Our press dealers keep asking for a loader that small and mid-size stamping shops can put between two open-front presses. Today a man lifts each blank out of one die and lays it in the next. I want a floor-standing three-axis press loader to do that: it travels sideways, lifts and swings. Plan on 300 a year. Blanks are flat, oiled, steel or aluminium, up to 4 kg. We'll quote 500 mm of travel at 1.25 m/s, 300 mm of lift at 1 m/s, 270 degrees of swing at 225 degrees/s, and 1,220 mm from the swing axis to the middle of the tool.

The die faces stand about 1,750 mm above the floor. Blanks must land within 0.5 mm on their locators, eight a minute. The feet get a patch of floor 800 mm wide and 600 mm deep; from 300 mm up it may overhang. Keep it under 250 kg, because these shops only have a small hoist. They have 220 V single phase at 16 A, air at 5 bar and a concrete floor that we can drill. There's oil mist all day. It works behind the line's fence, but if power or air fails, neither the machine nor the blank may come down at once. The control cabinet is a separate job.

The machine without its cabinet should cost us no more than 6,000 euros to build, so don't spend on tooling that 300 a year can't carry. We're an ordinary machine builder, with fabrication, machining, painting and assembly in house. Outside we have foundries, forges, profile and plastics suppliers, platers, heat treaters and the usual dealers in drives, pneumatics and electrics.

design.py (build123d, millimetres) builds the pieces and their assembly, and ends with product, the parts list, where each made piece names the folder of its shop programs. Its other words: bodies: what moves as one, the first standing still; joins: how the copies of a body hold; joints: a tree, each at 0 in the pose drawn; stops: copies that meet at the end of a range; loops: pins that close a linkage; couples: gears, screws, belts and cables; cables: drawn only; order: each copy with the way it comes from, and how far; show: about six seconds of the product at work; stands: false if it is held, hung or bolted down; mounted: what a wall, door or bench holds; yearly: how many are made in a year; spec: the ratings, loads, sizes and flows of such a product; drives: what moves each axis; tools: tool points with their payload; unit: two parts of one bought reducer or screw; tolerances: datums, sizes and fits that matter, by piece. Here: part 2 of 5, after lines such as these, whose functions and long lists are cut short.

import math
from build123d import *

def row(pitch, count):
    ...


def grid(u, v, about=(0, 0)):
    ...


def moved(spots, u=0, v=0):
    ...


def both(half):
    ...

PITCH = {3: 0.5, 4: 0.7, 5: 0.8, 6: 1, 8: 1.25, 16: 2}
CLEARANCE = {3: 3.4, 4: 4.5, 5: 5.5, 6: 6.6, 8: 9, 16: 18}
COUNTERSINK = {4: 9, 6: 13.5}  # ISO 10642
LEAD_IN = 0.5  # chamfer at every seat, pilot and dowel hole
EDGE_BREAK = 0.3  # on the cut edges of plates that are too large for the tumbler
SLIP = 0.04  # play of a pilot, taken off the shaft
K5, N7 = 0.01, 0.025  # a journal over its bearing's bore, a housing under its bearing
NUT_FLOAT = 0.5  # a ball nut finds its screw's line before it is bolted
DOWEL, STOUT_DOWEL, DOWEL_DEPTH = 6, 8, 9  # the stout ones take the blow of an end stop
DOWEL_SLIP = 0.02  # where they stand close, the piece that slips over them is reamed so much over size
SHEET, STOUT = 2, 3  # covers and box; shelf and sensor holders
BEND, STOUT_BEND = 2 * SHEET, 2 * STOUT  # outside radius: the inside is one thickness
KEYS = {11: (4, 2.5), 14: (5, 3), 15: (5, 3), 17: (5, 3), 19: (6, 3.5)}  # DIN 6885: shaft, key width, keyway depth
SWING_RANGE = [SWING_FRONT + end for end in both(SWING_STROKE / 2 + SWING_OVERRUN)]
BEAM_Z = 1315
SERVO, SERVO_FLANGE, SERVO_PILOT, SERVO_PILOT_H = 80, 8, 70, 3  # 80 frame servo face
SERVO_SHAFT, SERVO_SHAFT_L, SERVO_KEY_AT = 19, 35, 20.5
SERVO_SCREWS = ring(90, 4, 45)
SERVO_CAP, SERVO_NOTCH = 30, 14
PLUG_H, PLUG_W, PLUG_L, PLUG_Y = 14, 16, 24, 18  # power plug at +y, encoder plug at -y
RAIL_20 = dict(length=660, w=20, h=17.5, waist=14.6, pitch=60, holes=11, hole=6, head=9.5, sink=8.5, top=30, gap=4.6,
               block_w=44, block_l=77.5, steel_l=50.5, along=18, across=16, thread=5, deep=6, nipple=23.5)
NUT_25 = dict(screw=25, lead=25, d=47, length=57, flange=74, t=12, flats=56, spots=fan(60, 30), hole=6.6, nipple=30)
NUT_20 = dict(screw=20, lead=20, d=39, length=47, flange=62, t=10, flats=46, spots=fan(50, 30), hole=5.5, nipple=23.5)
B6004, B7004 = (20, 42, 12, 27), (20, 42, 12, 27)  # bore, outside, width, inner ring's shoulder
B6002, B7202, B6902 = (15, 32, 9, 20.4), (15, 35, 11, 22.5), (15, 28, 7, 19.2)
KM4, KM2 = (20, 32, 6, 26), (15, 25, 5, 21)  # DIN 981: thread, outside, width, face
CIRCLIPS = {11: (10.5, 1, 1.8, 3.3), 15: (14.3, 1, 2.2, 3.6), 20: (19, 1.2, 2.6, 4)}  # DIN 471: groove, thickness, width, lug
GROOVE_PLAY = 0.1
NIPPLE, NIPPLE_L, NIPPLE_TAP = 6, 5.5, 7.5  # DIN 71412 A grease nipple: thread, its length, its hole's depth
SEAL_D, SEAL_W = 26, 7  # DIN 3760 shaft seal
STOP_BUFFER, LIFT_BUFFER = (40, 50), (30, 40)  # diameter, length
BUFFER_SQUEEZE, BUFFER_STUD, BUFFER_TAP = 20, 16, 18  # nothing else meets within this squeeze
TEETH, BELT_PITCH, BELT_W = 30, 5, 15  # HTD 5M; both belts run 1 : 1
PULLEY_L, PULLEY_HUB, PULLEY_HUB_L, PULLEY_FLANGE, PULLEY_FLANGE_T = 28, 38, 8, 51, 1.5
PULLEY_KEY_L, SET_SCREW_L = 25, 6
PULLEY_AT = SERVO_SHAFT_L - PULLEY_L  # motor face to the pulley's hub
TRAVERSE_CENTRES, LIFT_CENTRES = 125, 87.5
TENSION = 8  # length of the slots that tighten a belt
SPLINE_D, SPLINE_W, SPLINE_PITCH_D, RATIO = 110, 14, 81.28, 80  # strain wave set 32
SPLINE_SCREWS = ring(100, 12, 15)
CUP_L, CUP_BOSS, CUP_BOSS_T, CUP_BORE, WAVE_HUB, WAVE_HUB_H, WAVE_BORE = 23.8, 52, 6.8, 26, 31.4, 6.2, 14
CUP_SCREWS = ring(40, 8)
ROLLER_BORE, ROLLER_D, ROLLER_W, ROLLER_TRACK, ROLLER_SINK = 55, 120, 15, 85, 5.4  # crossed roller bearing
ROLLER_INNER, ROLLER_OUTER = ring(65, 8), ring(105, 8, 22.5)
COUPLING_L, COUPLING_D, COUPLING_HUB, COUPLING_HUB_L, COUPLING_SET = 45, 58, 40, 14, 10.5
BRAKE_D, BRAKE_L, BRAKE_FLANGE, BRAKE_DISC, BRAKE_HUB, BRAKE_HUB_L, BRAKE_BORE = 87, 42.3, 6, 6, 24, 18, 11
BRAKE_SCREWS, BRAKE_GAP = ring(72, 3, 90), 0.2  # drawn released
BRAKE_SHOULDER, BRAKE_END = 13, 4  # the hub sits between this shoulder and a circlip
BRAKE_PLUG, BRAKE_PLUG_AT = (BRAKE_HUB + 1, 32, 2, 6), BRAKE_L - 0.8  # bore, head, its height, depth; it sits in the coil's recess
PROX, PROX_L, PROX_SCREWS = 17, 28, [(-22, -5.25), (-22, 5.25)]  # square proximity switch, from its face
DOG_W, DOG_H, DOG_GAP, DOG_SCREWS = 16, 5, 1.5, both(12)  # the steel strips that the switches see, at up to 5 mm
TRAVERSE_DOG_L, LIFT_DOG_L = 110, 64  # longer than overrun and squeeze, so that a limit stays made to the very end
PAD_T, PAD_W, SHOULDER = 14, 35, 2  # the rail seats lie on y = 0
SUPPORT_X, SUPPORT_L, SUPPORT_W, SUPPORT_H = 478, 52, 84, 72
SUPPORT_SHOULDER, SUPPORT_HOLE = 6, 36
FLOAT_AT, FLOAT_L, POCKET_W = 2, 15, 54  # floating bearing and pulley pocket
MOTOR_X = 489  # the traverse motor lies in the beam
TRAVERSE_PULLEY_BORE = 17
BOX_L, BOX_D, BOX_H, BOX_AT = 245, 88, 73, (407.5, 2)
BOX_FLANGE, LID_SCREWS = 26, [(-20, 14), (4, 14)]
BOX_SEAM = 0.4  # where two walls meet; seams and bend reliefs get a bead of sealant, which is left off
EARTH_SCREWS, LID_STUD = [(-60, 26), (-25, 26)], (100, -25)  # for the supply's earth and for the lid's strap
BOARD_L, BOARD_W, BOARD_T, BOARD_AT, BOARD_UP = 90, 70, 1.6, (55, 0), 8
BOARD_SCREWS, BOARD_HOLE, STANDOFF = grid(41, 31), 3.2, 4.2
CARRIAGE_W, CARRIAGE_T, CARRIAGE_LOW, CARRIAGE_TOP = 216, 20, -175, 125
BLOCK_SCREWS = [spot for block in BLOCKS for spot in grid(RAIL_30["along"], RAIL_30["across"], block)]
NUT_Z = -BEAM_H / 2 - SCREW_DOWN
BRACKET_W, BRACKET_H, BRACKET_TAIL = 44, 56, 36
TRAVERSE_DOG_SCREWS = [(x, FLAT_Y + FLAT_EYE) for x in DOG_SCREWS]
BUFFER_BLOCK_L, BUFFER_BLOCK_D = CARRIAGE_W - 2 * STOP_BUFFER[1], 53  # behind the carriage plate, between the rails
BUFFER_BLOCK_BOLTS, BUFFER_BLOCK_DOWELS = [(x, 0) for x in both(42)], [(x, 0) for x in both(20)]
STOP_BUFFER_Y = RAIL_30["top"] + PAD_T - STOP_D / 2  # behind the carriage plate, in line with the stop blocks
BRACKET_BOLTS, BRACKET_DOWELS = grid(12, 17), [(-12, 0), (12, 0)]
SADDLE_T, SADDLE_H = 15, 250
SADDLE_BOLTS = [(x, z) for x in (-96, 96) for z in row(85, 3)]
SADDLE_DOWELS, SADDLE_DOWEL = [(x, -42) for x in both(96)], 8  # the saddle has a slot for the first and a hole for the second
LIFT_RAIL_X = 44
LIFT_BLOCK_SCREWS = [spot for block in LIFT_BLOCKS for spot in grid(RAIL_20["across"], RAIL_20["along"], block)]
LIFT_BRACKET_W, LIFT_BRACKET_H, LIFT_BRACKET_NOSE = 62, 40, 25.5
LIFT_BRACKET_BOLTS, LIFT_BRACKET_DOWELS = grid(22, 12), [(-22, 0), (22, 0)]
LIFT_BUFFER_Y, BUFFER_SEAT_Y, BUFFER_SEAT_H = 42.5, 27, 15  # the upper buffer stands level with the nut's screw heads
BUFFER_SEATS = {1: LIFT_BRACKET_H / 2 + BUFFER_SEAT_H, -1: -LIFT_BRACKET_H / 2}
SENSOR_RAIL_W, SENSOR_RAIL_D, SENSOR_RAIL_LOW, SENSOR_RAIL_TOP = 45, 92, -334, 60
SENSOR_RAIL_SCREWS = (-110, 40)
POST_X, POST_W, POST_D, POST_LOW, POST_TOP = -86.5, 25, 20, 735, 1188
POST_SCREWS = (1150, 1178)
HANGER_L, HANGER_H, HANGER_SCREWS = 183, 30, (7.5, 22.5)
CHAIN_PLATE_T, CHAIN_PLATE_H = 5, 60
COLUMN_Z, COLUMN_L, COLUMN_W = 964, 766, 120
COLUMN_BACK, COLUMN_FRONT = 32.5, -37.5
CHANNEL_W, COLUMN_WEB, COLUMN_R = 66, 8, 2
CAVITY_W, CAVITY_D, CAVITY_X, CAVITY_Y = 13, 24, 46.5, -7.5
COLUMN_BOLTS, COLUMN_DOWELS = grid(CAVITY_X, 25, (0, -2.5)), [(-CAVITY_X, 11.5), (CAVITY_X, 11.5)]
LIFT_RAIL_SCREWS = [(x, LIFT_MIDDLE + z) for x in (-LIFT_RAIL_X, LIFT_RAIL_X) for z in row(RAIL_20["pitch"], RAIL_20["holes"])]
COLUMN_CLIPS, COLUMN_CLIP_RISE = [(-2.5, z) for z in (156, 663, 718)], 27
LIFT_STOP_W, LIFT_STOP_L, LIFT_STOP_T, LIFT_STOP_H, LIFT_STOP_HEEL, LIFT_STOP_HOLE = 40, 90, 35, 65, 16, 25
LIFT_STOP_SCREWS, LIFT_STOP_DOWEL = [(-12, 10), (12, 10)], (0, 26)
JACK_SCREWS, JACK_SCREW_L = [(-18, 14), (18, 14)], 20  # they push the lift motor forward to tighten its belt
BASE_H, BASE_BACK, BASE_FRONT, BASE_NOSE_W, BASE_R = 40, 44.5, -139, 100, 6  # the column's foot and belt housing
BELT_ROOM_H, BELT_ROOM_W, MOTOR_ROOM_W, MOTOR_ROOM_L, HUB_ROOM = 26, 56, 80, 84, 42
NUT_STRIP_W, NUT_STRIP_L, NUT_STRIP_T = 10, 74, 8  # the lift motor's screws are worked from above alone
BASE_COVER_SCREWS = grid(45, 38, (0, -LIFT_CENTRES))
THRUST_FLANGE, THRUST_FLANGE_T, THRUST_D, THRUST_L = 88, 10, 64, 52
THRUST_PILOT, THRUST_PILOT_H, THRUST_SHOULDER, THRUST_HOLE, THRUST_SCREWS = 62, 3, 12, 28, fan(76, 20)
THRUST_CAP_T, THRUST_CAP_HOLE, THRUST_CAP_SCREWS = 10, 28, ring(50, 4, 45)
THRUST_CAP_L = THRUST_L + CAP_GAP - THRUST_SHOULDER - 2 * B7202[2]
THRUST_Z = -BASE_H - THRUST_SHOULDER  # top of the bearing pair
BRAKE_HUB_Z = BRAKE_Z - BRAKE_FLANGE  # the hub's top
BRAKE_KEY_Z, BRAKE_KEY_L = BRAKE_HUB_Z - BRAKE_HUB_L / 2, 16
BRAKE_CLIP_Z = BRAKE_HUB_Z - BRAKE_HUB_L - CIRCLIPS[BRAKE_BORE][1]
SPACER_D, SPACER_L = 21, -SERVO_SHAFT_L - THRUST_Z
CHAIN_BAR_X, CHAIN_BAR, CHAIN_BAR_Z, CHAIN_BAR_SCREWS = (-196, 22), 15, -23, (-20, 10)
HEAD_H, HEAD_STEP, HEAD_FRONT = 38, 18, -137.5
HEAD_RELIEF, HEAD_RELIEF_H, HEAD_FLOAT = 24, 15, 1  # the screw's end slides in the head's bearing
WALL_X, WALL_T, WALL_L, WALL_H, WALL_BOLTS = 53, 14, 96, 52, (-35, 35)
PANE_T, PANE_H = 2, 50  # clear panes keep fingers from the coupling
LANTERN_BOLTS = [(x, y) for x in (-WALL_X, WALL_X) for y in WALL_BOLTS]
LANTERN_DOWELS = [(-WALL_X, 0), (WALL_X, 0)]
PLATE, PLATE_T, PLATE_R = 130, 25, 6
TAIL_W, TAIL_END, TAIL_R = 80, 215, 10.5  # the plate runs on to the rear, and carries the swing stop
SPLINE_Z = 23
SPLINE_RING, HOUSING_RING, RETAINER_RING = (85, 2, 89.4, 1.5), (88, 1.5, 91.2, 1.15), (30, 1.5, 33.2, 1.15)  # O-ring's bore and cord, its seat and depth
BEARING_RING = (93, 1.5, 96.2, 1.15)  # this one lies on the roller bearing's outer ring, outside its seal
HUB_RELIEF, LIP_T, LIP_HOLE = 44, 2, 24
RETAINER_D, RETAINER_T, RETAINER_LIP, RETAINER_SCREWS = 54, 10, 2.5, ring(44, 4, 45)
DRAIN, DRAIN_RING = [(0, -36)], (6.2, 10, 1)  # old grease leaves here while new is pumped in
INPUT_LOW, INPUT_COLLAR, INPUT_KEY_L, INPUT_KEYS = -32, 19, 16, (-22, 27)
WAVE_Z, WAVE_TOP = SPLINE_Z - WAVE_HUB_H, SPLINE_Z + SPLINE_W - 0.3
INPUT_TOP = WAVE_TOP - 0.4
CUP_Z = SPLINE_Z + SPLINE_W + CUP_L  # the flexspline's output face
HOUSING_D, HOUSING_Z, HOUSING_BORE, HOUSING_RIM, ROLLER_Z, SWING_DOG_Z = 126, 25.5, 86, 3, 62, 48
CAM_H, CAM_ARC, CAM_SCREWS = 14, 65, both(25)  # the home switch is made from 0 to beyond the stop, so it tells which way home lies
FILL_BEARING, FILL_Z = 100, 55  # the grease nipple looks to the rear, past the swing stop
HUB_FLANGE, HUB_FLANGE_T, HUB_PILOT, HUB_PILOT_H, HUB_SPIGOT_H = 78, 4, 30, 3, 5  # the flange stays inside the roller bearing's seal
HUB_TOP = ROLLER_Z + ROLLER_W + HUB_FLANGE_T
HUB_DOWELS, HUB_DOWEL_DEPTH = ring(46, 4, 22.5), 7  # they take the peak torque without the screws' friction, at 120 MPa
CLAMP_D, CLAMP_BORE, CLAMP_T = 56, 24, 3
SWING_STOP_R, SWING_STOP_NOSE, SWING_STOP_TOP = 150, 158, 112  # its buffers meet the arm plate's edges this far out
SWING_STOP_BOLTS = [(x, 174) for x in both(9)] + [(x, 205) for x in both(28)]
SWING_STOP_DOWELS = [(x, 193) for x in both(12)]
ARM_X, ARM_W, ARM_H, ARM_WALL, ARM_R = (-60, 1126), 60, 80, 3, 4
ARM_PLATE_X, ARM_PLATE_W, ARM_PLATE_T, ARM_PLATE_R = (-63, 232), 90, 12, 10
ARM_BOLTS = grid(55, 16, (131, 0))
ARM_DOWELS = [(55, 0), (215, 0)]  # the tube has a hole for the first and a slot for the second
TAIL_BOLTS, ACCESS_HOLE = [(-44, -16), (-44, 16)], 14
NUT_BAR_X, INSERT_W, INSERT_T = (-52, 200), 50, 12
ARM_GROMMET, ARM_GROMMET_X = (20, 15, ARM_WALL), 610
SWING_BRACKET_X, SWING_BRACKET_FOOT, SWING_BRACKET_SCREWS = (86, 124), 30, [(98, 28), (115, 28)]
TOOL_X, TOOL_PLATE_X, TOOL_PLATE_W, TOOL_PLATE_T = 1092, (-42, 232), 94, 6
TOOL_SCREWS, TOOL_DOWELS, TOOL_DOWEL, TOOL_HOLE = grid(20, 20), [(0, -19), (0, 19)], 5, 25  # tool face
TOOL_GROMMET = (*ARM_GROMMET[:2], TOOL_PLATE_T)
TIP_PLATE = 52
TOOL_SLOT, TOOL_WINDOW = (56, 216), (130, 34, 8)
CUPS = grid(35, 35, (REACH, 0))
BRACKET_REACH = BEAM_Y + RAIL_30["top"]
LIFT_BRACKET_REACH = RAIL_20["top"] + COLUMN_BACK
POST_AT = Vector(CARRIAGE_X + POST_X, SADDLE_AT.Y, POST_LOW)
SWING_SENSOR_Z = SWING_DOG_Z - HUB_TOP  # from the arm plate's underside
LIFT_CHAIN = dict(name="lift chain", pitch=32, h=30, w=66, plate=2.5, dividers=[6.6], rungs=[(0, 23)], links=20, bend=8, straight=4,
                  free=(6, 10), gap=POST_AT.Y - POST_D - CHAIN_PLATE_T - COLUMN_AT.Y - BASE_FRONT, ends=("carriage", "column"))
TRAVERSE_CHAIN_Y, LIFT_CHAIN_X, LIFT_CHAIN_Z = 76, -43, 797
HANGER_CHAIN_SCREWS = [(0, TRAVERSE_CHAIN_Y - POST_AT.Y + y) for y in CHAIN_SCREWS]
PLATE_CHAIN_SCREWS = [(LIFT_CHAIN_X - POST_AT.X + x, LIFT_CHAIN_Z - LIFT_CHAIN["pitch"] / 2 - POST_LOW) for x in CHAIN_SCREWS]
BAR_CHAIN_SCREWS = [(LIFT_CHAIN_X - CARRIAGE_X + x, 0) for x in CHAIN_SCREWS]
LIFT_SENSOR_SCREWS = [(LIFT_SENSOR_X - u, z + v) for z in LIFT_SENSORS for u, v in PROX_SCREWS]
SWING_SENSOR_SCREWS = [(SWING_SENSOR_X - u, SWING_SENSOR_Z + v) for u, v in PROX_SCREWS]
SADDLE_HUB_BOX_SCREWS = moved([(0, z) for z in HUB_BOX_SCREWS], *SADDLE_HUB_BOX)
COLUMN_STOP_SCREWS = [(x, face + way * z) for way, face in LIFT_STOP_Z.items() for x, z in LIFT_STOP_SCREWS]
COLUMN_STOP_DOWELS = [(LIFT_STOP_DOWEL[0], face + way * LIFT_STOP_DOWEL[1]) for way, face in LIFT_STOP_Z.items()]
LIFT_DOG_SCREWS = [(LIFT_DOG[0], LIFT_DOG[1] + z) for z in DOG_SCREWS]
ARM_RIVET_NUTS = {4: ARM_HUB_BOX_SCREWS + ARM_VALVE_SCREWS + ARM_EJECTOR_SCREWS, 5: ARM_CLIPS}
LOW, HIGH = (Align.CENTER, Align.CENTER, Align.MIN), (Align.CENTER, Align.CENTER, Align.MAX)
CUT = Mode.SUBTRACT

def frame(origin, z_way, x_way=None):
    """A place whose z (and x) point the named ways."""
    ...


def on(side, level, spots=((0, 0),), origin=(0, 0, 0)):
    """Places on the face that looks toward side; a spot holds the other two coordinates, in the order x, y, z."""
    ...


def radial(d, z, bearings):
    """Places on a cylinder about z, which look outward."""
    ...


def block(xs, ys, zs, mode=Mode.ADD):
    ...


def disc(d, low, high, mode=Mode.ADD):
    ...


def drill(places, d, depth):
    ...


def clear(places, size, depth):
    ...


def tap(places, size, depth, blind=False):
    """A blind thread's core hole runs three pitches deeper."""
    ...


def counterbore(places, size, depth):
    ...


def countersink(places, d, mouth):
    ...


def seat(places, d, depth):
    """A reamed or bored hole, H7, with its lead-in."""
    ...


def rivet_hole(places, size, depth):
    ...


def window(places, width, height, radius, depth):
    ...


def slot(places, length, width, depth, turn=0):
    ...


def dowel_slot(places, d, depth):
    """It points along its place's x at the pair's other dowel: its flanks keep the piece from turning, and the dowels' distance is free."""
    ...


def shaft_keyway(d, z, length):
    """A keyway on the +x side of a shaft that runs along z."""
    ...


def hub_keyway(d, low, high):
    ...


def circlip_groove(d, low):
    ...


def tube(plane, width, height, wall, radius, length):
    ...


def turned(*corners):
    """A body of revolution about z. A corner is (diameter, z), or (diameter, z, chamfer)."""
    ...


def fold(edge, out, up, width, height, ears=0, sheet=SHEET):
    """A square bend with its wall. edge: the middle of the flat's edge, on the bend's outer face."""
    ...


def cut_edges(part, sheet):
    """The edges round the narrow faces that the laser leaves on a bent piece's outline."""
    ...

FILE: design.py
def make_box_lid():
    half, front, back = BOX_L / 2 - BEND, BEND - BOX_D / 2, BOX_D / 2
    with BuildPart() as lid:
        block(both(half), (front, back), (BOX_H - SHEET, BOX_H))
        fold((0, front, BOX_H), "-Y", "-Z", 2 * half, BOX_H, ears=BEND)
        for way, side in ((1, "+X"), (-1, "-X")):
            fold((way * half, (front + back) / 2, BOX_H), side, "-Z", back - front, BOX_H)
            block((way * BOX_L / 2, way * (BOX_L / 2 - SHEET)), (front - SHEET + BOX_SEAM, front), (0, BOX_H - BEND))
            clear(on(side, way * BOX_L / 2, LID_SCREWS), 4, SHEET)
        drill(on("+Z", BOX_H, [LID_STUD]), 5, SHEET)
    return lid.part


def make_terminal_board():
    with BuildPart() as board:
        Box(BOARD_L, BOARD_W, BOARD_T, align=LOW)
        drill(on("+Z", BOARD_T, BOARD_SCREWS), BOARD_HOLE, BOARD_T)
    return board.part


# ================================================================== carriage
def make_carriage_plate():
    with BuildPart() as plate:
        block(both(CARRIAGE_W / 2), (-CARRIAGE_T, 0), (CARRIAGE_LOW, CARRIAGE_TOP))
        fillet(plate.edges().filter_by(Axis.Y), 5)
        counterbore(on("-Y", -CARRIAGE_T, BLOCK_SCREWS + moved(BRACKET_BOLTS, v=NUT_Z) + BUFFER_BLOCK_BOLTS), 8, CARRIAGE_T)
        seat(on("-Y", -CARRIAGE_T, moved(BRACKET_DOWELS, v=NUT_Z)), DOWEL + DOWEL_SLIP, CARRIAGE_T)
        seat(on("-Y", -CARRIAGE_T, BUFFER_BLOCK_DOWELS), STOUT_DOWEL + DOWEL_SLIP, CARRIAGE_T)
        tap(on("-Y", -CARRIAGE_T, SADDLE_BOLTS), 8, CARRIAGE_T)
        seat(on("-Y", -CARRIAGE_T, SADDLE_DOWELS), SADDLE_DOWEL, CARRIAGE_T)
        tap(on("-Y", -CARRIAGE_T, [(POST_X, z - BEAM_Z) for z in POST_SCREWS]), 8, CARRIAGE_T)
    return plate.part


def make_buffer_block():
    """The carriage plate's back lies on y = 0; a buffer stands on each end."""
    half, buffer = BUFFER_BLOCK_L / 2, [(STOP_BUFFER_Y, 0)]
    with BuildPart() as holder:
        block(both(half), (0, BUFFER_BLOCK_D), both(STOP_BUFFER[0] / 2))
        tap(on("-Y", 0, BUFFER_BLOCK_BOLTS), 8, 16, blind=True)
        seat(on("-Y", 0, BUFFER_BLOCK_DOWELS), STOUT_DOWEL, DOWEL_DEPTH)
        tap(on("+X", half, buffer) + on("-X", -half, buffer), 8, BUFFER_TAP, blind=True)
    return holder.part


def make_dog(length):
    screws = on("+Z", DOG_H, [(x, 0) for x in DOG_SCREWS])
    with BuildPart() as dog:
        Box(length, DOG_W, DOG_H, align=LOW)
        clear(screws, 4, DOG_H)
        countersink(screws, CLEARANCE[4], COUNTERSINK[4])
    return dog.part


def make_traverse_dog():
    return make_dog(TRAVERSE_DOG_L)


def make_lift_dog():
    return make_dog(LIFT_DOG_L)


def make_nut_bracket():
    with BuildPart() as bracket:
        block(both(BRACKET_W / 2), (-BRACKET_REACH, BRACKET_TAIL), both(BRACKET_H / 2))
        fillet(bracket.edges().filter_by(Axis.X).group_by(Axis.Y)[-1], 6)
        tap(on("+Z", BRACKET_H / 2, TRAVERSE_DOG_SCREWS), 4, 8.5, blind=True)
        seat(on("+X", BRACKET_W / 2), NUT_25["d"] + NUT_FLOAT, BRACKET_W)
        tap(on("+X", BRACKET_W / 2, NUT_25["spots"]), 6, 15, blind=True)
        tap(on("-Y", -BRACKET_REACH, BRACKET_BOLTS), 8, 16, blind=True)
        seat(on("-Y", -BRACKET_REACH, BRACKET_DOWELS), DOWEL, DOWEL_DEPTH)
    return bracket.part


def make_saddle():
    with BuildPart() as saddle:
        block(both(CARRIAGE_W / 2), (-SADDLE_T, 0), both(SADDLE_H / 2))
        fillet(saddle.edges().filter_by(Axis.Y), 5)
        counterbore(on("+Y", 0, LIFT_BLOCK_SCREWS), 5, SADDLE_T)
        counterbore(on("+Y", 0, LIFT_BRACKET_BOLTS), 6, SADDLE_T)
        dowel_slot(on("+Y", 0, SADDLE_DOWELS[:1]), SADDLE_DOWEL, SADDLE_T)
        seat(on("+Y", 0, SADDLE_DOWELS[1:]), SADDLE_DOWEL, SADDLE_T)
        counterbore(on("-Y", -SADDLE_T, SADDLE_BOLTS), 8, SADDLE_T)
        dowel_slot(on("-Y", -SADDLE_T, LIFT_BRACKET_DOWELS[:1]), DOWEL, SADDLE_T)
        seat(on("-Y", -SADDLE_T, LIFT_BRACKET_DOWELS[1:]), DOWEL, SADDLE_T)
        tap(on("-Y", -SADDLE_T, SADDLE_HUB_BOX_SCREWS), 4, SADDLE_T)
        tap(on("+X", CARRIAGE_W / 2, [(-SADDLE_T / 2, z) for z in SENSOR_RAIL_SCREWS]), 5, 10, blind=True)
    return saddle.part


def lift_buffer_places(origin=(0, 0, 0)):
    return on("+Z", BUFFER_SEATS[1], [(0, LIFT_BUFFER_Y)], origin) + on("-Z", BUFFER_SEATS[-1], [(0, LIFT_BUFFER_Y)], origin)


def make_lift_bracket():
    top = LIFT_BRACKET_H / 2
    with BuildPart() as bracket:
        block(both(LIFT_BRACKET_W / 2), (-LIFT_BRACKET_NOSE, LIFT_BRACKET_REACH), both(top))
        fillet(bracket.edges().filter_by(Axis.Z).group_by(Axis.Y)[0], 6)
        block(both(LIFT_BRACKET_W / 2), (BUFFER_SEAT_Y, LIFT_BRACKET_REACH), (top, BUFFER_SEATS[1]))
        seat(on("+Z", top), NUT_20["d"] + NUT_FLOAT, LIFT_BRACKET_H)
        tap(on("+Z", top, NUT_20["spots"]), 5, 12, blind=True)
        tap(lift_buffer_places(), 8, BUFFER_TAP, blind=True)
        tap(on("+Y", LIFT_BRACKET_REACH, LIFT_BRACKET_BOLTS), 6, 14, blind=True)
        seat(on("+Y", LIFT_BRACKET_REACH, LIFT_BRACKET_DOWELS), DOWEL, DOWEL_DEPTH)
    return bracket.part


def sensor_rail_as_cut():
    span = (SENSOR_RAIL_LOW, SENSOR_RAIL_TOP)
    with BuildPart() as rail:
        block((0, STOUT), (STOUT_BEND - SENSOR_RAIL_D, -1), span)
        fold((STOUT, STOUT_BEND - SENSOR_RAIL_D, sum(span) / 2), "-Y", "-X", span[1] - span[0], SENSOR_RAIL_W, sheet=STOUT)
        clear(on("+X", STOUT, [(-SADDLE_T / 2, z) for z in SENSOR_RAIL_SCREWS]), 5, STOUT)
        tap(on("-Y", -SENSOR_RAIL_D, LIFT_SENSOR_SCREWS), 3, STOUT)
    return rail.part


def make_sensor_rail():
    with BuildPart() as rail:
        add(sensor_rail_as_cut())
        chamfer(cut_edges(rail.part, STOUT), EDGE_BREAK)
    return rail.part


def make_hanger_post():
    with BuildPart() as post:
        block(both(POST_W / 2), (-POST_D, 0), (0, POST_TOP - POST_LOW))
        clear(on("-Y", -POST_D, [(0, z - POST_LOW) for z in POST_SCREWS]), 8, POST_D)
        clear(on("-Y", -POST_D, [(0, z) for z in HANGER_SCREWS]), 6, POST_D)
    return post.part


def make_hanger_arm():
    with BuildPart() as arm:
        block(both(POST_W / 2), (0, HANGER_L), (0, HANGER_H))
        tap(on("-Y", 0, [(0, z) for z in HANGER_SCREWS]), 6, 17, blind=True)
        clear(on("+Z", HANGER_H, HANGER_CHAIN_SCREWS), 5, HANGER_H)
    return arm.part


def make_chain_plate():
    with BuildPart() as plate:
        block((LIFT_CHAIN_X - POST_AT.X - LIFT_CHAIN["w"] / 2, POST_W / 2), (-CHAIN_PLATE_T, 0), (0, CHAIN_PLATE_H))
        fillet(plate.edges().filter_by(Axis.Y), 3)
        clear(on("+Y", 0, [(0, z) for z in HANGER_SCREWS]), 6, CHAIN_PLATE_T)
        clear(on("+Y", 0, PLATE_CHAIN_SCREWS), 5, CHAIN_PLATE_T)
    return plate.part


# ================================================================== column and lift drive
def column_section():
    """The extrusion: a channel for the lift screw and two hollow legs."""
    depth, web = COLUMN_BACK - COLUMN_FRONT, COLUMN_FRONT + COLUMN_WEB
    from_front = (Align.CENTER, Align.MIN)
    with BuildSketch() as section:
        with Locations((0, COLUMN_FRONT)):
            Rectangle(COLUMN_W, depth + SHOULDER, align=from_front)
        fillet(section.vertices(), COLUMN_R)
        with Locations((0, web)):
            RectangleRounded(CHANNEL_W, 2 * depth, COLUMN_R, align=from_front, mode=CUT)
        with Locations((-CAVITY_X, CAVITY_Y), (CAVITY_X, CAVITY_Y)):
            RectangleRounded(CAVITY_W, CAVITY_D, COLUMN_R, mode=CUT)
    return section.sketch


def make_column():
    side_wall = COLUMN_W / 2 - CAVITY_X - CAVITY_W / 2
    with BuildPart() as column:
        extrude(column_section(), amount=COLUMN_L)
        block(both(LIFT_RAIL_X + RAIL_20["w"] / 2), (COLUMN_BACK, COLUMN_BACK + SHOULDER), (0, COLUMN_L), CUT)  # the rails' seats
        tap(on("+Y", COLUMN_BACK, LIFT_RAIL_SCREWS), 5, 12, blind=True)
        for side, level in (("-Z", 0), ("+Z", COLUMN_L)):
            tap(on(side, level, COLUMN_BOLTS), 8, 23, blind=True)
            seat(on(side, level, COLUMN_DOWELS), DOWEL, DOWEL_DEPTH)
        clear(on("-Y", COLUMN_FRONT, COLUMN_STOP_SCREWS), 8, COLUMN_WEB)
        seat(on("-Y", COLUMN_FRONT, COLUMN_STOP_DOWELS), STOUT_DOWEL, COLUMN_WEB)
        tap(on("-Y", COLUMN_FRONT, JACK_SCREWS), 6, COLUMN_WEB)
        tap(on("-X", -COLUMN_W / 2, COLUMN_CLIPS), 5, side_wall)
        tap(on("+X", COLUMN_W / 2, LIFT_DOG_SCREWS), 4, side_wall)
    return column.part


def make_lift_stop():
    """A buffer strikes the face on z = 0; the heel lies on the column's web."""
    web = COLUMN_FRONT + COLUMN_WEB
    with BuildPart() as stop:
        block(both(LIFT_STOP_W / 2), (web, web + LIFT_STOP_L), (0, LIFT_STOP_T))
        block(both(LIFT_STOP_W / 2), (web, web + LIFT_STOP_HEEL), (0, LIFT_STOP_H))
        fillet(stop.edges().filter_by(Axis.X).sort_by_distance((0, web + LIFT_STOP_HEEL, LIFT_STOP_T))[0], 6.5)
        drill(on("-Z", 0), LIFT_STOP_HOLE, LIFT_STOP_H)
        tap(on("-Y", web, LIFT_STOP_SCREWS), 8, 14, blind=True)
        seat(on("-Y", web, [LIFT_STOP_DOWEL]), STOUT_DOWEL, DOWEL_DEPTH)
    return stop.part


def make_column_foot():
    """The column stands on z = 0, the lift motor in front of it; the belt runs in the room underneath."""
    motor = [(0, -LIFT_CENTRES)]
    with BuildPart() as foot:
        with BuildSketch() as outline:
            with Locations((0, BASE_BACK)):
                Rectangle(COLUMN_W, BASE_BACK - COLUMN_FRONT + BASE_R, align=(Align.CENTER, Align.MAX))
                Rectangle(BASE_NOSE_W, BASE_BACK - BASE_FRONT, align=(Align.CENTER, Align.MAX))
            by_depth = outline.vertices().group_by(Axis.Y)
            fillet(by_depth[1].sort_by(Axis.X)[1:3], BASE_R + 0.5)
            fillet([v for v in outline.vertices() if abs(v.X) == COLUMN_W / 2 or v.Y == BASE_FRONT], 3)
        extrude(amount=-BASE_H)
        with BuildSketch(Plane.XY.offset(-BASE_H)):
            Circle(BELT_ROOM_W / 2)
            Rectangle(BELT_ROOM_W, LIFT_CENTRES, align=(Align.CENTER, Align.MAX))
            with Locations(*motor):
                RectangleRounded(MOTOR_ROOM_W, MOTOR_ROOM_L, BASE_R + 0.5)
        extrude(amount=BELT_ROOM_H, mode=CUT)
        seat(on("-Z", -BASE_H), THRUST_PILOT, THRUST_PILOT_H + 1)
        drill(on("+Z", 0), HUB_ROOM, BASE_H - BELT_ROOM_H)
        slot(on("+Z", 0, motor), SERVO_PILOT + TENSION / 2, SERVO_PILOT + 0.2, BASE_H - BELT_ROOM_H, turn=90)
        slot(on("+Z", 0, moved(SERVO_SCREWS, *motor[0])), CLEARANCE[5] + TENSION / 2, CLEARANCE[5], BASE_H - BELT_ROOM_H, turn=90)
        counterbore(on("-Z", -BASE_H, COLUMN_BOLTS), 8, BASE_H)
        dowel_slot(on("+Z", 0, COLUMN_DOWELS[:1]), DOWEL, DOWEL_DEPTH)
        seat(on("+Z", 0, COLUMN_DOWELS[1:]), DOWEL, DOWEL_DEPTH)
        tap(on("-Z", -BASE_H, THRUST_SCREWS), 5, 12, blind=True)
        tap(on("-Z", -BASE_H, BASE_COVER_SCREWS), 4, 8, blind=True)
        tap(on("-Y", BASE_FRONT, [(x, CHAIN_BAR_Z) for x in CHAIN_BAR_SCREWS]), 5, -BASE_FRONT - LIFT_CENTRES - MOTOR_ROOM_L / 2)
    return foot.part


def make_nut_strip():
    with BuildPart() as strip:
        Box(NUT_STRIP_W, NUT_STRIP_L, NUT_STRIP_T, align=HIGH)
        tap(on("+Z", 0, [(0, y) for y in both(SERVO_SCREWS[0][1])]), 5, NUT_STRIP_T)
    return strip.part


def make_belt_cover():
    with BuildPart() as cover:
        with BuildSketch() as outline:
            with Locations((0, BASE_FRONT)):
                Rectangle(BASE_NOSE_W, -BASE_FRONT + COLUMN_FRONT, align=(Align.CENTER, Align.MIN))
            fillet(outline.vertices(), 3)
            Circle(THRUST_FLANGE / 2 + 0.5, mode=CUT)
        extrude(amount=-SHEET)
        clear(on("+Z", 0, BASE_COVER_SCREWS), 4, SHEET)
    return cover.part


def make_thrust_housing():
    """The column's weight goes through its shoulder into the lift screw's bearings."""
    pilot, bore = THRUST_PILOT - SLIP, B7202[1]
    with BuildPart() as housing:
        turned((THRUST_HOLE, THRUST_PILOT_H), (pilot, THRUST_PILOT_H, LEAD_IN), (pilot, 0), (THRUST_FLANGE, 0), (THRUST_FLANGE, -THRUST_FLANGE_T, LEAD_IN),
               (THRUST_D, -THRUST_FLANGE_T), (THRUST_D, -THRUST_L, LEAD_IN), (bore, -THRUST_L, LEAD_IN), (bore, -THRUST_SHOULDER), (THRUST_HOLE, -THRUST_SHOULDER))
        clear(on("-Z", -THRUST_FLANGE_T, THRUST_SCREWS), 5, THRUST_FLANGE_T)
        tap(on("-Z", -THRUST_L, THRUST_CAP_SCREWS), 5, 14, blind=True)
    return housing.part


def make_brake_flange():
    """Its spigot presses the bearings' outer rings; the brake hangs on the face at z = 0."""
    spigot, top = B7202[1] - SLIP, THRUST_CAP_T + THRUST_CAP_L
    with BuildPart() as flange:
        turned((THRUST_CAP_HOLE, 0, LEAD_IN), (BRAKE_D, 0, LEAD_IN), (BRAKE_D, THRUST_CAP_T, LEAD_IN), (spigot, THRUST_CAP_T), (spigot, top, LEAD_IN), (THRUST_CAP_HOLE, top))
        counterbore(on("-Z", 0, THRUST_CAP_SCREWS), 5, THRUST_CAP_T)
        tap(on("-Z", 0, BRAKE_SCREWS), 4, THRUST_CAP_T)
    return flange.part


def make_pulley_spacer():
    bore = B7202[0] + 0.1
    with BuildPart() as spacer:
        turned((bore, 0), (SPACER_D, 0), (SPACER_D, SPACER_L, 0.3), (bore, SPACER_L, LEAD_IN))
    return spacer.part


def make_chain_bar():
    with BuildPart() as bar:
        block(CHAIN_BAR_X, (-CHAIN_BAR, 0), both(CHAIN_BAR / 2))
        clear(on("+Y", 0, [(x, 0) for x in CHAIN_BAR_SCREWS] + BAR_CHAIN_SCREWS), 5, CHAIN_BAR)
    return bar.part


def make_column_head():
    """It lies on the column at z = 0; the swing motor hangs under its step."""
    motor = (0, -LIFT_CENTRES)
    with BuildPart() as head:
        block(both(COLUMN_W / 2), (HEAD_FRONT, COLUMN_BACK), (0, HEAD_H))
        fillet(head.edges().filter_by(Axis.Z), COLUMN_R)
        block(both(COLUMN_W / 2), (HEAD_FRONT, COLUMN_FRONT), (0, HEAD_STEP), CUT)
        seat(on("-Z", 0), B6002[1] - N7, B6002[2])
        drill(on("-Z", 0), HEAD_RELIEF, HEAD_RELIEF_H)
        dowel_slot(on("-Z", 0, COLUMN_DOWELS[:1]), DOWEL, DOWEL_DEPTH)
        seat(on("-Z", 0, COLUMN_DOWELS[1:]), DOWEL, DOWEL_DEPTH)
        counterbore(on("+Z", HEAD_H, COLUMN_BOLTS), 8, HEAD_H)
        seat(on("-Z", HEAD_STEP, [motor]), SERVO_PILOT, HEAD_H - HEAD_STEP)
        tap(on("-Z", HEAD_STEP, moved(SERVO_SCREWS, *motor)), 5, 14, blind=True)
        clear(on("+Z", HEAD_H, moved(LANTERN_BOLTS, *motor)), 6, HEAD_H - HEAD_STEP)
        seat(on("+Z", HEAD_H, moved(LANTERN_DOWELS, *motor)), STOUT_DOWEL, DOWEL_DEPTH)
    return head.part


# ================================================================== swing drive
def make_lantern_wall():
    with BuildPart() as wall:
        Box(WALL_T, WALL_L, WALL_H, align=LOW)
        fillet(wall.edges().filter_by(Axis.Z), COLUMN_R)
        clear(on("+Z", WALL_H, [(0, y) for y in WALL_BOLTS]), 6, WALL_H)
        seat(on("+Z", WALL_H) + on("-Z", 0), STOUT_DOWEL, WALL_H / 2)
        tap(on("+Y", WALL_L / 2, [(0, WALL_H / 2)]) + on("-Y", -WALL_L / 2, [(0, WALL_H / 2)]), 3, 5.5, blind=True)
    return wall.part


def make_lantern_pane():
    with BuildPart() as pane:
        with BuildSketch():
            RectangleRounded(COLUMN_W, PANE_H, COLUMN_R)
        extrude(amount=PANE_T)
        clear(on("+Z", PANE_T, [(x, 0) for x in both(WALL_X)]), 3, PANE_T)
    return pane.part

def make_reducer_plate():
    bearings = 2 * B6902[2]
    with BuildPart() as plate:
        with BuildSketch() as outline:
            RectangleRounded(PLATE, PLATE, PLATE_R)
            RectangleRounded(TAIL_W, TAIL_END, PLATE_R, align=(Align.CENTER, Align.MIN))
            fillet(outline.vertices().filter_by(lambda v: math.isclose(abs(v.X), TAIL_W / 2) and math.isclose(v.Y, PLATE / 2)), TAIL_R)
        extrude(amount=PLATE_T)
        seat(on("+Z", PLATE_T), SPLINE_D, PLATE_T - SPLINE_Z)
        drill(on("+Z", SPLINE_Z), *SPLINE_RING[2:])
        drill(on("+Z", SPLINE_Z), HUB_RELIEF, SPLINE_Z - bearings - LIP_T)
        drill(on("-Z", 0), LIP_HOLE, PLATE_T)
        drill(on("-Z", 0), *RETAINER_RING[2:])
        seat(on("-Z", RETAINER_RING[3]), B6902[1], bearings - RETAINER_RING[3])
        tap(on("-Z", 0, DRAIN), 6, PLATE_T)
        tap(on("-Z", 0, RETAINER_SCREWS), 3, 7, blind=True)
        counterbore(on("-Z", 0, SPLINE_SCREWS), 5, PLATE_T)
        tap(on("-Z", 0, LANTERN_BOLTS), 6, 19.5, blind=True)
        seat(on("-Z", 0, LANTERN_DOWELS) + on("+Z", PLATE_T, SWING_STOP_DOWELS), STOUT_DOWEL, DOWEL_DEPTH)
        counterbore(on("-Z", 0, SWING_STOP_BOLTS), 8, PLATE_T)
    return plate.part


def swing_buffer_places():
    """Each buffer's face lies on an edge of the arm plate at an end of the swing."""
    foot, level = ARM_PLATE_W / 2 + STOP_BUFFER[1], HUB_TOP + ARM_PLATE_T / 2
    return [Rot(0, 0, end) * frame((SWING_STOP_R, y, level), side) for end, y, side in zip(SWING_RANGE, both(foot), ("+Y", "-Y"))]


def make_swing_stop():
    """A wedge that stands on the reducer plate's tail, in the sector that the arm never enters."""
    with BuildPart() as stop:
        block(both(TAIL_W / 2), (SWING_STOP_NOSE, TAIL_END), (PLATE_T, SWING_STOP_TOP))
        fillet(stop.edges().filter_by(Axis.Z).group_by(Axis.Y)[-1], PLATE_R)
        with Locations(*swing_buffer_places()):
            Box(TAIL_W, 2 * SWING_STOP_TOP, TAIL_W, align=LOW, mode=CUT)
        tap(swing_buffer_places(), 8, BUFFER_TAP, blind=True)
        tap(on("-Z", PLATE_T, SWING_STOP_BOLTS), 8, 16, blind=True)
        seat(on("-Z", PLATE_T, SWING_STOP_DOWELS), STOUT_DOWEL + DOWEL_SLIP, DOWEL_DEPTH)
    return stop.part


def make_swing_cam():
    """It lies on the reducer housing, with its middle on +x."""
    screws = radial(HOUSING_D + 2 * DOG_H, 0, CAM_SCREWS)
    with BuildPart() as cam:
        with BuildSketch(Rot(0, 0, -CAM_ARC / 2) * Plane.XZ.location) as section:
            with Locations(((HOUSING_D + DOG_H) / 2, 0)):
                Rectangle(DOG_H, CAM_H)
        revolve(section.sketch, axis=Axis.Z, revolution_arc=CAM_ARC)
        clear(screws, 4, 2 * DOG_H)
        countersink(screws, CLEARANCE[4], COUNTERSINK[4])
    return cam.part


def make_retainer():
    """Its lip holds the input bearings' outer rings; the shaft seal sits under it, with its spring toward the grease."""
    with BuildPart() as retainer:
        turned((LIP_HOLE, 0), (RETAINER_D, 0, LEAD_IN), (RETAINER_D, -RETAINER_T, LEAD_IN), (SEAL_D, -RETAINER_T, LEAD_IN), (SEAL_D, -RETAINER_LIP), (LIP_HOLE, -RETAINER_LIP))
        clear(on("+Z", 0, RETAINER_SCREWS), 3, RETAINER_T)
    return retainer.part


def make_input_shaft():
    journal, collar = B6902[0], 2 * B6902[2]
    low_end, high_end = journal - SLIP / 2, WAVE_BORE - SLIP / 2
    with BuildPart() as shaft:
        turned((0, INPUT_LOW), (low_end, INPUT_LOW, LEAD_IN), (low_end, -RETAINER_T - LEAD_IN), (journal + K5, -RETAINER_T), (journal + K5, collar),
               (INPUT_COLLAR, collar), (INPUT_COLLAR, WAVE_Z), (high_end, WAVE_Z), (high_end, INPUT_TOP, LEAD_IN), (0, INPUT_TOP))
        circlip_groove(journal, -CIRCLIPS[journal][1] - GROOVE_PLAY)
        shaft_keyway(journal, INPUT_KEYS[0], INPUT_KEY_L)
        shaft_keyway(WAVE_BORE, INPUT_KEYS[1], INPUT_KEY_L)
        tap(on("+Z", INPUT_TOP), 5, 11, blind=True)
    return shaft.part


def make_reducer_housing():
    spline, rim = SPLINE_Z + SPLINE_W, ROLLER_Z + HOUSING_RIM
    with BuildPart() as housing:
        turned((SPLINE_D, HOUSING_Z, LEAD_IN), (HOUSING_D, HOUSING_Z, LEAD_IN), (HOUSING_D, rim, LEAD_IN), (ROLLER_D, rim, LEAD_IN), (ROLLER_D, ROLLER_Z),
               (HOUSING_BORE, ROLLER_Z), (HOUSING_BORE, spline), (SPLINE_D, spline))
        tap(on("-Z", spline, SPLINE_SCREWS), 5, 11, blind=True)
        tap(on("+Z", ROLLER_Z, ROLLER_OUTER), 5, 12, blind=True)
        drill(on("-Z", spline), *HOUSING_RING[2:])
        drill(on("+Z", ROLLER_Z), *BEARING_RING[2:])
        tap(radial(HOUSING_D, SWING_DOG_Z, [CAM_ARC / 2 + turn for turn in CAM_SCREWS]), 4, 8.5, blind=True)
        fill = radial(HOUSING_D, FILL_Z, [FILL_BEARING])
        tap(fill, NIPPLE, NIPPLE_TAP)
        drill(fill, NIPPLE - PITCH[NIPPLE], HOUSING_D / 4)
    return housing.part


def make_output_hub():
    spigot, body, pilot, flange = CUP_BORE - SLIP, ROLLER_BORE - SLIP / 2, HUB_PILOT - SLIP, HUB_TOP - HUB_FLANGE_T
    low, high = CUP_Z - HUB_SPIGOT_H, HUB_TOP + HUB_PILOT_H
    with BuildPart() as hub:
        turned((0, low), (spigot, low, LEAD_IN), (spigot, CUP_Z), (body, CUP_Z, LEAD_IN), (body, flange), (HUB_FLANGE, flange),
               (HUB_FLANGE, HUB_TOP, LEAD_IN), (pilot, HUB_TOP), (pilot, high, LEAD_IN), (0, high))
        tap(on("-Z", CUP_Z, CUP_SCREWS), 8, 12.5, blind=True)
        clear(on("+Z", HUB_TOP, ROLLER_INNER), 5, HUB_FLANGE_T)
        seat(on("+Z", HUB_TOP, HUB_DOWELS), DOWEL, HUB_DOWEL_DEPTH)
    return hub.part


def make_clamp_ring():
    with BuildPart() as clamp:
        disc(CLAMP_D, -CLAMP_T, 0)
        drill(on("+Z", 0), CLAMP_BORE, CLAMP_T)
        clear(on("+Z", 0, CUP_SCREWS), 8, CLAMP_T)
    return clamp.part


# ================================================================== arm and tool
def make_arm_plate():
    with BuildPart() as plate:
        block(ARM_PLATE_X, both(ARM_PLATE_W / 2), (-ARM_PLATE_T, 0))
        fillet(plate.edges().filter_by(Axis.Z), ARM_PLATE_R)
        seat(on("-Z", -ARM_PLATE_T), HUB_PILOT, ARM_PLATE_T)
        seat(on("-Z", -ARM_PLATE_T, HUB_DOWELS), DOWEL, ARM_PLATE_T)
        counterbore(on("+Z", 0, ROLLER_INNER), 5, ARM_PLATE_T)
        clear(on("+Z", 0, ARM_BOLTS), 8, ARM_PLATE_T)
        tap(on("+Z", 0, TAIL_BOLTS), 8, ARM_PLATE_T)
        seat(on("+Z", 0, ARM_DOWELS), DOWEL, ARM_PLATE_T)
        tap(on("-Z", -ARM_PLATE_T, SWING_BRACKET_SCREWS), 4, ARM_PLATE_T)
    return plate.part


def make_arm_tube():
    tool = (TOOL_X, 0)
    with BuildPart() as arm:
        tube(Plane.YZ.offset(ARM_X[0]).shift_origin((ARM_X[0], 0, ARM_H / 2)), ARM_W, ARM_H, ARM_WALL, ARM_R, ARM_X[1] - ARM_X[0])
        clear(on("-Z", 0, ARM_BOLTS + TAIL_BOLTS), 8, ARM_WALL)
        seat(on("-Z", 0, ARM_DOWELS[:1]), DOWEL, ARM_WALL)
        dowel_slot(on("-Z", 0, ARM_DOWELS[1:]), DOWEL, ARM_WALL)
        clear(on("-Z", 0, moved(TOOL_SCREWS, *tool)), 6, ARM_WALL)
        seat(on("-Z", 0, moved(TOOL_DOWELS, *tool)), TOOL_DOWEL + DOWEL_SLIP, ARM_WALL)
        drill(on("-Z", 0, [tool]), TOOL_HOLE, ARM_WALL)
        drill(on("+Z", ARM_H, TAIL_BOLTS), ACCESS_HOLE, ARM_WALL)
        for size, spots in ARM_RIVET_NUTS.items():
            rivet_hole(on("+Z", ARM_H, spots), size, ARM_WALL)
        drill(on("+Z", ARM_H, [(ARM_GROMMET_X, 0)]), ARM_GROMMET[0], ARM_WALL)
    return arm.part


def make_nut_bar():
    with BuildPart() as bar:
        block(NUT_BAR_X, both(INSERT_W / 2), (0, INSERT_T))
        tap(on("+Z", INSERT_T, ARM_BOLTS), 8, INSERT_T)
        clear(on("+Z", INSERT_T, TAIL_BOLTS), 8, INSERT_T)
    return bar.part


def make_tip_plate():
    with BuildPart() as plate:
        Box(TIP_PLATE, TIP_PLATE, INSERT_T, align=LOW)
        tap(on("-Z", 0, TOOL_SCREWS), 6, INSERT_T)
        seat(on("-Z", 0, TOOL_DOWELS), TOOL_DOWEL, INSERT_T)
        drill(on("-Z", 0), TOOL_HOLE, INSERT_T)
    return plate.part


def make_tool_plate():
    """The cup holders slide in its slots to suit the blank."""
    middle = sum(TOOL_SLOT) / 2
    with BuildPart() as plate:
        block(TOOL_PLATE_X, both(TOOL_PLATE_W / 2), (-TOOL_PLATE_T, 0))
        fillet(plate.edges().filter_by(Axis.Z), 8)
        clear(on("-Z", -TOOL_PLATE_T, TOOL_SCREWS), 6, TOOL_PLATE_T)
        countersink(on("-Z", -TOOL_PLATE_T, TOOL_SCREWS), CLEARANCE[6], COUNTERSINK[6])
        seat(on("+Z", 0, TOOL_DOWELS), TOOL_DOWEL + DOWEL_SLIP, TOOL_PLATE_T)
        drill(on("+Z", 0), TOOL_GROMMET[0], TOOL_PLATE_T)
        slot(on("+Z", 0, [(middle, y) for _, y in CUPS[:2]]), TOOL_SLOT[1] - TOOL_SLOT[0], 8.5, TOOL_PLATE_T)
        window(on("+Z", 0, [(middle, 0)]), *TOOL_WINDOW, TOOL_PLATE_T)
    return plate.part


def make_sensor_bracket():
    """It hangs under the arm plate (z = 0), with the swing's home sensor on its front."""
    back, length = PROX / 2, SWING_BRACKET_X[1] - SWING_BRACKET_X[0]
    with BuildPart() as bracket:
        block(SWING_BRACKET_X, (back + STOUT_BEND, back + SWING_BRACKET_FOOT), (-STOUT, 0))
        fold((sum(SWING_BRACKET_X) / 2, back + STOUT_BEND, 0), "-Y", "-Z", length, PROX / 2 - SWING_SENSOR_Z + 1.5, sheet=STOUT)
        clear(on("+Z", 0, SWING_BRACKET_SCREWS), 4, STOUT)
        tap(on("-Y", back, SWING_SENSOR_SCREWS), 3, STOUT)
    return bracket.part


# ================================================================== bought: guides and drives
def rail_section(size, play):
    w, waist, h = size["w"] / 2 + play, size["waist"] / 2 + play, size["h"]
    with BuildSketch(Plane.YZ) as section:
        with BuildLine():
            Polyline((0, -play), (w, -play), (w, 0.45 * h), (waist, 0.58 * h), (waist, 0.68 * h), (w, 0.8 * h), (w, 0.95 * h + play), (w - 0.05 * h, h + play), (0, h + play), close=True)
        make_face()
        mirror(about=Plane.YZ)
    return section.sketch


def make_rail(size):
    holes = on("+Z", size["h"], [(x, 0) for x in row(size["pitch"], size["holes"])])
    with BuildPart() as rail:
        extrude(rail_section(size, 0), amount=size["length"] / 2, both=True)
        drill(holes, size["hole"], size["h"])
        drill(holes, size["head"], size["sink"])
    return rail.part


def block_nipple(size):
    return frame((size["block_l"] / 2, 0, size["nipple"]), "+X")


def make_guide_block(size):
    with BuildPart() as guide:
        block(both(size["steel_l"] / 2), both(size["block_w"] / 2), (size["gap"], size["top"]))
        chamfer(guide.edges().filter_by(Axis.X).group_by(Axis.Z)[-1], 0.8)
        block(both(size["block_l"] / 2), both(size["block_w"] / 2 - 1), (size["gap"], size["top"] - 2))  # end caps with wipers
        extrude(rail_section(size, 0.15), amount=size["block_l"], both=True, mode=CUT)
        drill(on("+Z", size["top"], grid(size["along"], size["across"])), size["thread"], size["deep"])
        drill([block_nipple(size)], NIPPLE, NIPPLE_TAP)
    return guide.part


def make_traverse_screw():
    fixed, floating, journal = -SUPPORT_X - SUPPORT_SHOULDER, SUPPORT_X + FLOAT_AT, B7004[0]
    with BuildPart() as screw:
        disc(journal, fixed - 2 * B7004[2] - KM4[2] - 3, MOTOR_X + PULLEY_AT)
        disc(NUT_25["screw"], fixed, floating)
        disc(journal + K5, floating, floating + B6004[2])
        disc(TRAVERSE_PULLEY_BORE, MOTOR_X, MOTOR_X + SERVO_SHAFT_L)
        circlip_groove(journal, floating + B6004[2])
        shaft_keyway(TRAVERSE_PULLEY_BORE, MOTOR_X + SERVO_KEY_AT, PULLEY_KEY_L)
    return screw.part


def make_lift_screw():
    top, journal = COLUMN_L - HEAD_FLOAT, B7202[0]
    with BuildPart() as screw:
        disc(journal, THRUST_Z - 2 * B7202[2] - KM2[2] - 3, top + B6002[2] + 4)
        disc(NUT_20["screw"], -PULLEY_AT, top)
        disc(BRAKE_SHOULDER, BRAKE_HUB_Z, THRUST_Z)
        disc(BRAKE_BORE, BRAKE_HUB_Z - BRAKE_HUB_L - BRAKE_END, BRAKE_HUB_Z)
        circlip_groove(BRAKE_BORE, BRAKE_CLIP_Z)
        shaft_keyway(journal, -SERVO_KEY_AT, PULLEY_KEY_L)
        shaft_keyway(BRAKE_BORE, BRAKE_KEY_Z, BRAKE_KEY_L)
    return screw.part


def nut_nipple(size):
    return frame((size["nipple"], 0, -size["t"]), "-Z")


def make_ball_nut(size):
    """The flange seats on z = 0, the body lies above."""
    with BuildPart() as nut:
        disc(size["flange"], -size["t"], 0)
        block(both(size["flange"]), both(size["flats"] / 2), (-size["t"], 0), Mode.INTERSECT)
        disc(size["d"], 0, size["length"] - size["t"])
        chamfer(nut.edges().sort_by(Axis.Z)[-1], 0.8)
        drill(on("+Z", 0, size["spots"]), size["hole"], size["t"])
        drill(on("-Z", -size["t"]), size["screw"], size["length"])
        drill([nut_nipple(size)], NIPPLE, NIPPLE_TAP)
    return nut.part


def make_inner_ring(size):
    bore, _, width, shoulder = size
    with BuildPart() as inner:
        turned((bore, 0), (shoulder, 0), (shoulder, width), (bore, width))
    return inner.part


def make_outer_ring(size):
    _, outside, width, shoulder = size
    with BuildPart() as outer:
        turned((shoulder + 0.6, 0), (outside, 0, 0.3), (outside, width, 0.3), (shoulder + 0.6, width))
    return outer.part


def make_lock_nut(size):
    thread, outside, width, face = size
    with BuildPart() as nut:
        turned((thread, 0), (face, 0), (outside, 1.7), (outside, width), (thread, width))
        with PolarLocations(outside / 2, 4):
            Box(4, 4, 2 * width, mode=CUT)
    return nut.part


def make_circlip(d):
    groove, thickness, width, lug = CIRCLIPS[d]
    with BuildPart() as clip:
        with BuildSketch():
            with Locations((0, 0.2 * width)):
                Circle(groove / 2 + 0.8 * width)
            Rectangle(10, groove / 2 + lug, align=(Align.CENTER, Align.MAX))
            Circle(groove / 2 + lug, mode=Mode.INTERSECT)
            Circle(groove / 2, mode=CUT)
            Rectangle(3, groove, align=(Align.CENTER, Align.MAX), mode=CUT)
        extrude(amount=thickness)
        drill(on("+Z", thickness, [(x, -(groove + lug) / 2 + 0.6) for x in both(3.2)]), 1.7, thickness)
    return clip.part


def make_key(d, length):
    """As it lies on the +x side of its shaft."""
    width, depth = KEYS[d]
    with BuildPart() as key:
        with BuildSketch(Plane.YZ.offset(d / 2 - depth)):
            SlotOverall(length, width, rotation=90)
        extrude(amount=width)
    return key.part


def make_pulley(bore, flanges):
    """A screw's pulley has no outer flange, so that the belt slides on in its narrow room."""
    tips, depth, face = TEETH * BELT_PITCH / math.pi - 1.15, 2.16, PULLEY_L - PULLEY_HUB_L - flanges * PULLEY_FLANGE_T
    with BuildSketch() as groove:
        Polygon((0.3, 1.63), (-depth, 1.53), (-depth, -1.53), (0.3, -1.63), align=None)
        fillet(groove.vertices().sort_by(Axis.X)[:2], 1.48)
    with BuildPart() as pulley:
        with BuildSketch(Plane.XY.offset(PULLEY_HUB_L + PULLEY_FLANGE_T)):
            Circle(tips / 2)
            with PolarLocations(tips / 2, TEETH):
                add(groove.sketch, mode=CUT)
        extrude(amount=face)
        disc(PULLEY_HUB, 0, PULLEY_HUB_L)
        for low in (PULLEY_HUB_L, PULLEY_L - PULLEY_FLANGE_T)[:flanges]:
            disc(PULLEY_FLANGE, low, low + PULLEY_FLANGE_T)
        disc(bore, 0, PULLEY_L, CUT)
        hub_keyway(bore, 0, PULLEY_L)
        drill(on("+X", PULLEY_HUB / 2, [(0, PULLEY_HUB_L / 2)]), 5, PULLEY_HUB / 2)
    return pulley.part


def make_belt(centres):
    """Round two equal pulleys, at the origin and at x = centres."""
    r, back, land = TEETH * BELT_PITCH / (2 * math.pi), 1.17, 0.58
    half_tooth = [(0.58, 1.94), (1.07, 1.6), (1.44, 0.97), (1.8, 0)]  # along the belt, depth
    tooth = [(-u, depth) for u, depth in half_tooth[::-1]] + half_tooth
    half_loop = centres + math.pi * r

    def point(s, depth):
        lap, s = divmod(s, half_loop)
        turn = max(0, s - centres) / r
        x, y = min(s, centres) + (r - depth) * math.sin(turn), (r - depth) * math.cos(turn)
        return (centres - x, -y) if lap % 2 else (x, y)

    with BuildPart() as belt:
        with BuildSketch():
            with Locations((centres / 2, 0)):
                SlotCenterToCenter(centres, 2 * (r + back))
            Polygon(*[point((k + 0.5) * BELT_PITCH + u, land + depth) for k in range(round(2 * half_loop / BELT_PITCH)) for u, depth in tooth][::-1], align=None, mode=CUT)
        extrude(amount=BELT_W / 2, both=True)
    return belt.part


def servo_section(size):
    with BuildSketch() as section:
        Rectangle(size, size)
        with Locations(*grid(SERVO / 2, SERVO / 2)):
            RectangleRounded(2 * SERVO_NOTCH, 2 * SERVO_NOTCH, 5, mode=CUT)
    return section.sketch


def make_servo(length, plug):
    """The flange's face lies on z = 0, the case below; both plugs are on the -x side."""
    with BuildPart() as case:
        with BuildSketch():
            RectangleRounded(SERVO, SERVO, 5)
        extrude(amount=-SERVO_FLANGE)
        extrude(servo_section(SERVO), amount=SERVO_CAP - length)
        extrude(servo_section(SERVO - 2), amount=-length)  # the encoder's cap
        disc(SERVO_PILOT, 0, SERVO_PILOT_H)
        for y, z in ((PLUG_Y, -plug), (-PLUG_Y, SERVO_CAP / 2 - length)):
            block((-SERVO / 2 - PLUG_H, 0), (y - PLUG_W / 2, y + PLUG_W / 2), (z - PLUG_L / 2, z + PLUG_L / 2))
        drill(on("+Z", 0, SERVO_SCREWS), 6, SERVO_FLANGE)
        disc(SERVO_SHAFT + 0.1, -SERVO_CAP, SERVO_PILOT_H, CUT)
    return case.part


def make_servo_shaft():
    with BuildPart() as shaft:
        turned((0, -SERVO_CAP), (SERVO_SHAFT, -SERVO_CAP), (SERVO_SHAFT, SERVO_SHAFT_L, LEAD_IN), (0, SERVO_SHAFT_L))
        with Locations((0, 0, SERVO_KEY_AT)):
            add(make_key(SERVO_SHAFT, PULLEY_KEY_L))
    return shaft.part


def make_brake():
    """Flange, armature plate and coil; the disc turns between the first two."""
    with BuildPart() as brake:
        disc(BRAKE_D, 0, BRAKE_L)
        chamfer(brake.edges().sort_by(Axis.Z)[-1], 0.8)
        disc(BRAKE_D, BRAKE_FLANGE - BRAKE_GAP / 2, BRAKE_FLANGE + BRAKE_DISC + BRAKE_GAP / 2, CUT)
        with Locations(*BRAKE_SCREWS):
            Cylinder(4, BRAKE_L / 2, align=LOW)  # spacer sleeves
        disc(BRAKE_HUB + 1, 0, BRAKE_L, CUT)
        drill(on("+Z", BRAKE_L), 52, 0.8)
        drill(on("+Z", BRAKE_L, BRAKE_SCREWS), 4.3, BRAKE_L)
    return brake.part


def make_brake_disc():
    with BuildPart() as rotor:  # the disc floats on its hub's splines; the two are drawn as one
        disc(62, BRAKE_FLANGE, BRAKE_FLANGE + BRAKE_DISC)
        disc(BRAKE_HUB, BRAKE_FLANGE, BRAKE_FLANGE + BRAKE_HUB_L)
        disc(BRAKE_BORE, 0, BRAKE_L, CUT)
        hub_keyway(BRAKE_BORE, 0, BRAKE_L)
    return rotor.part


def make_brake_plug():
    bore, head, height, depth = BRAKE_PLUG
    with BuildPart() as plug:
        turned((0, -depth), (bore, -depth, 0.5), (bore, 0), (head, 0), (head, height, 0.5), (0, height))
    return plug.part


def make_coupling():
    middle = COUPLING_L / 2
    with BuildPart() as coupling:
        disc(COUPLING_HUB, 0, COUPLING_L)
        disc(COUPLING_D, COUPLING_HUB_L, middle - 3)
        disc(COUPLING_D, middle + 3, COUPLING_L - COUPLING_HUB_L)
        disc(COUPLING_D - 2, middle - 1, middle + 1)  # the disc pack
        for bore, low, set_screw in ((SERVO_SHAFT, 0, COUPLING_SET), (B6902[0], middle, COUPLING_L - COUPLING_SET)):
            disc(bore, low, low + middle, CUT)
            hub_keyway(bore, low, low + middle)
            drill(on("+X", COUPLING_HUB / 2, [(0, set_screw)]), 5, COUPLING_HUB / 2)
    return coupling.part


def make_circular_spline():
    with BuildPart() as spline:
        turned((SPLINE_PITCH_D + 0.2, 0), (SPLINE_D, 0, LEAD_IN), (SPLINE_D, SPLINE_W, LEAD_IN), (SPLINE_PITCH_D + 0.2, SPLINE_W))
        clear(on("-Z", 0, SPLINE_SCREWS), 5, SPLINE_W)
    return spline.part


def make_flexspline():
    """The teeth lie from z = 0, the cup's output face on top."""
    teeth, top = SPLINE_PITCH_D - 0.6, SPLINE_W + CUP_L
    with BuildPart() as cup:
        turned((teeth - 3, 0), (teeth, 0), (teeth, SPLINE_W), (teeth - 1, SPLINE_W + 1), (teeth - 1, top - 0.5, 3.5), (CUP_BOSS, top - 0.5), (CUP_BOSS, top),
               (CUP_BORE, top), (CUP_BORE, top - CUP_BOSS_T), (CUP_BOSS, top - CUP_BOSS_T), (CUP_BOSS, top - 1.5), (teeth - 3, top - 1.5, 3))
        clear(on("+Z", top, CUP_SCREWS), 8, CUP_BOSS_T)
    return cup.part


def make_wave_generator():
    top, balls = WAVE_TOP - SPLINE_Z, 0.82 * SPLINE_PITCH_D
    with BuildPart() as wave:
        disc(SPLINE_PITCH_D - 4, 0.3, top)
        disc(balls + 4.5, 0, SPLINE_W / 2, CUT)  # the thin bearing's balls show in this gap
        disc(balls - 4.5, 0.3, SPLINE_W / 2)
        with Locations((0, 0, SPLINE_W / 2)), PolarLocations(balls / 2, 23):
            Sphere(2.8)
        disc(WAVE_HUB, -WAVE_HUB_H, top)
        disc(WAVE_BORE, -WAVE_HUB_H, top, CUT)
        hub_keyway(WAVE_BORE, -WAVE_HUB_H, top)
    return wave.part
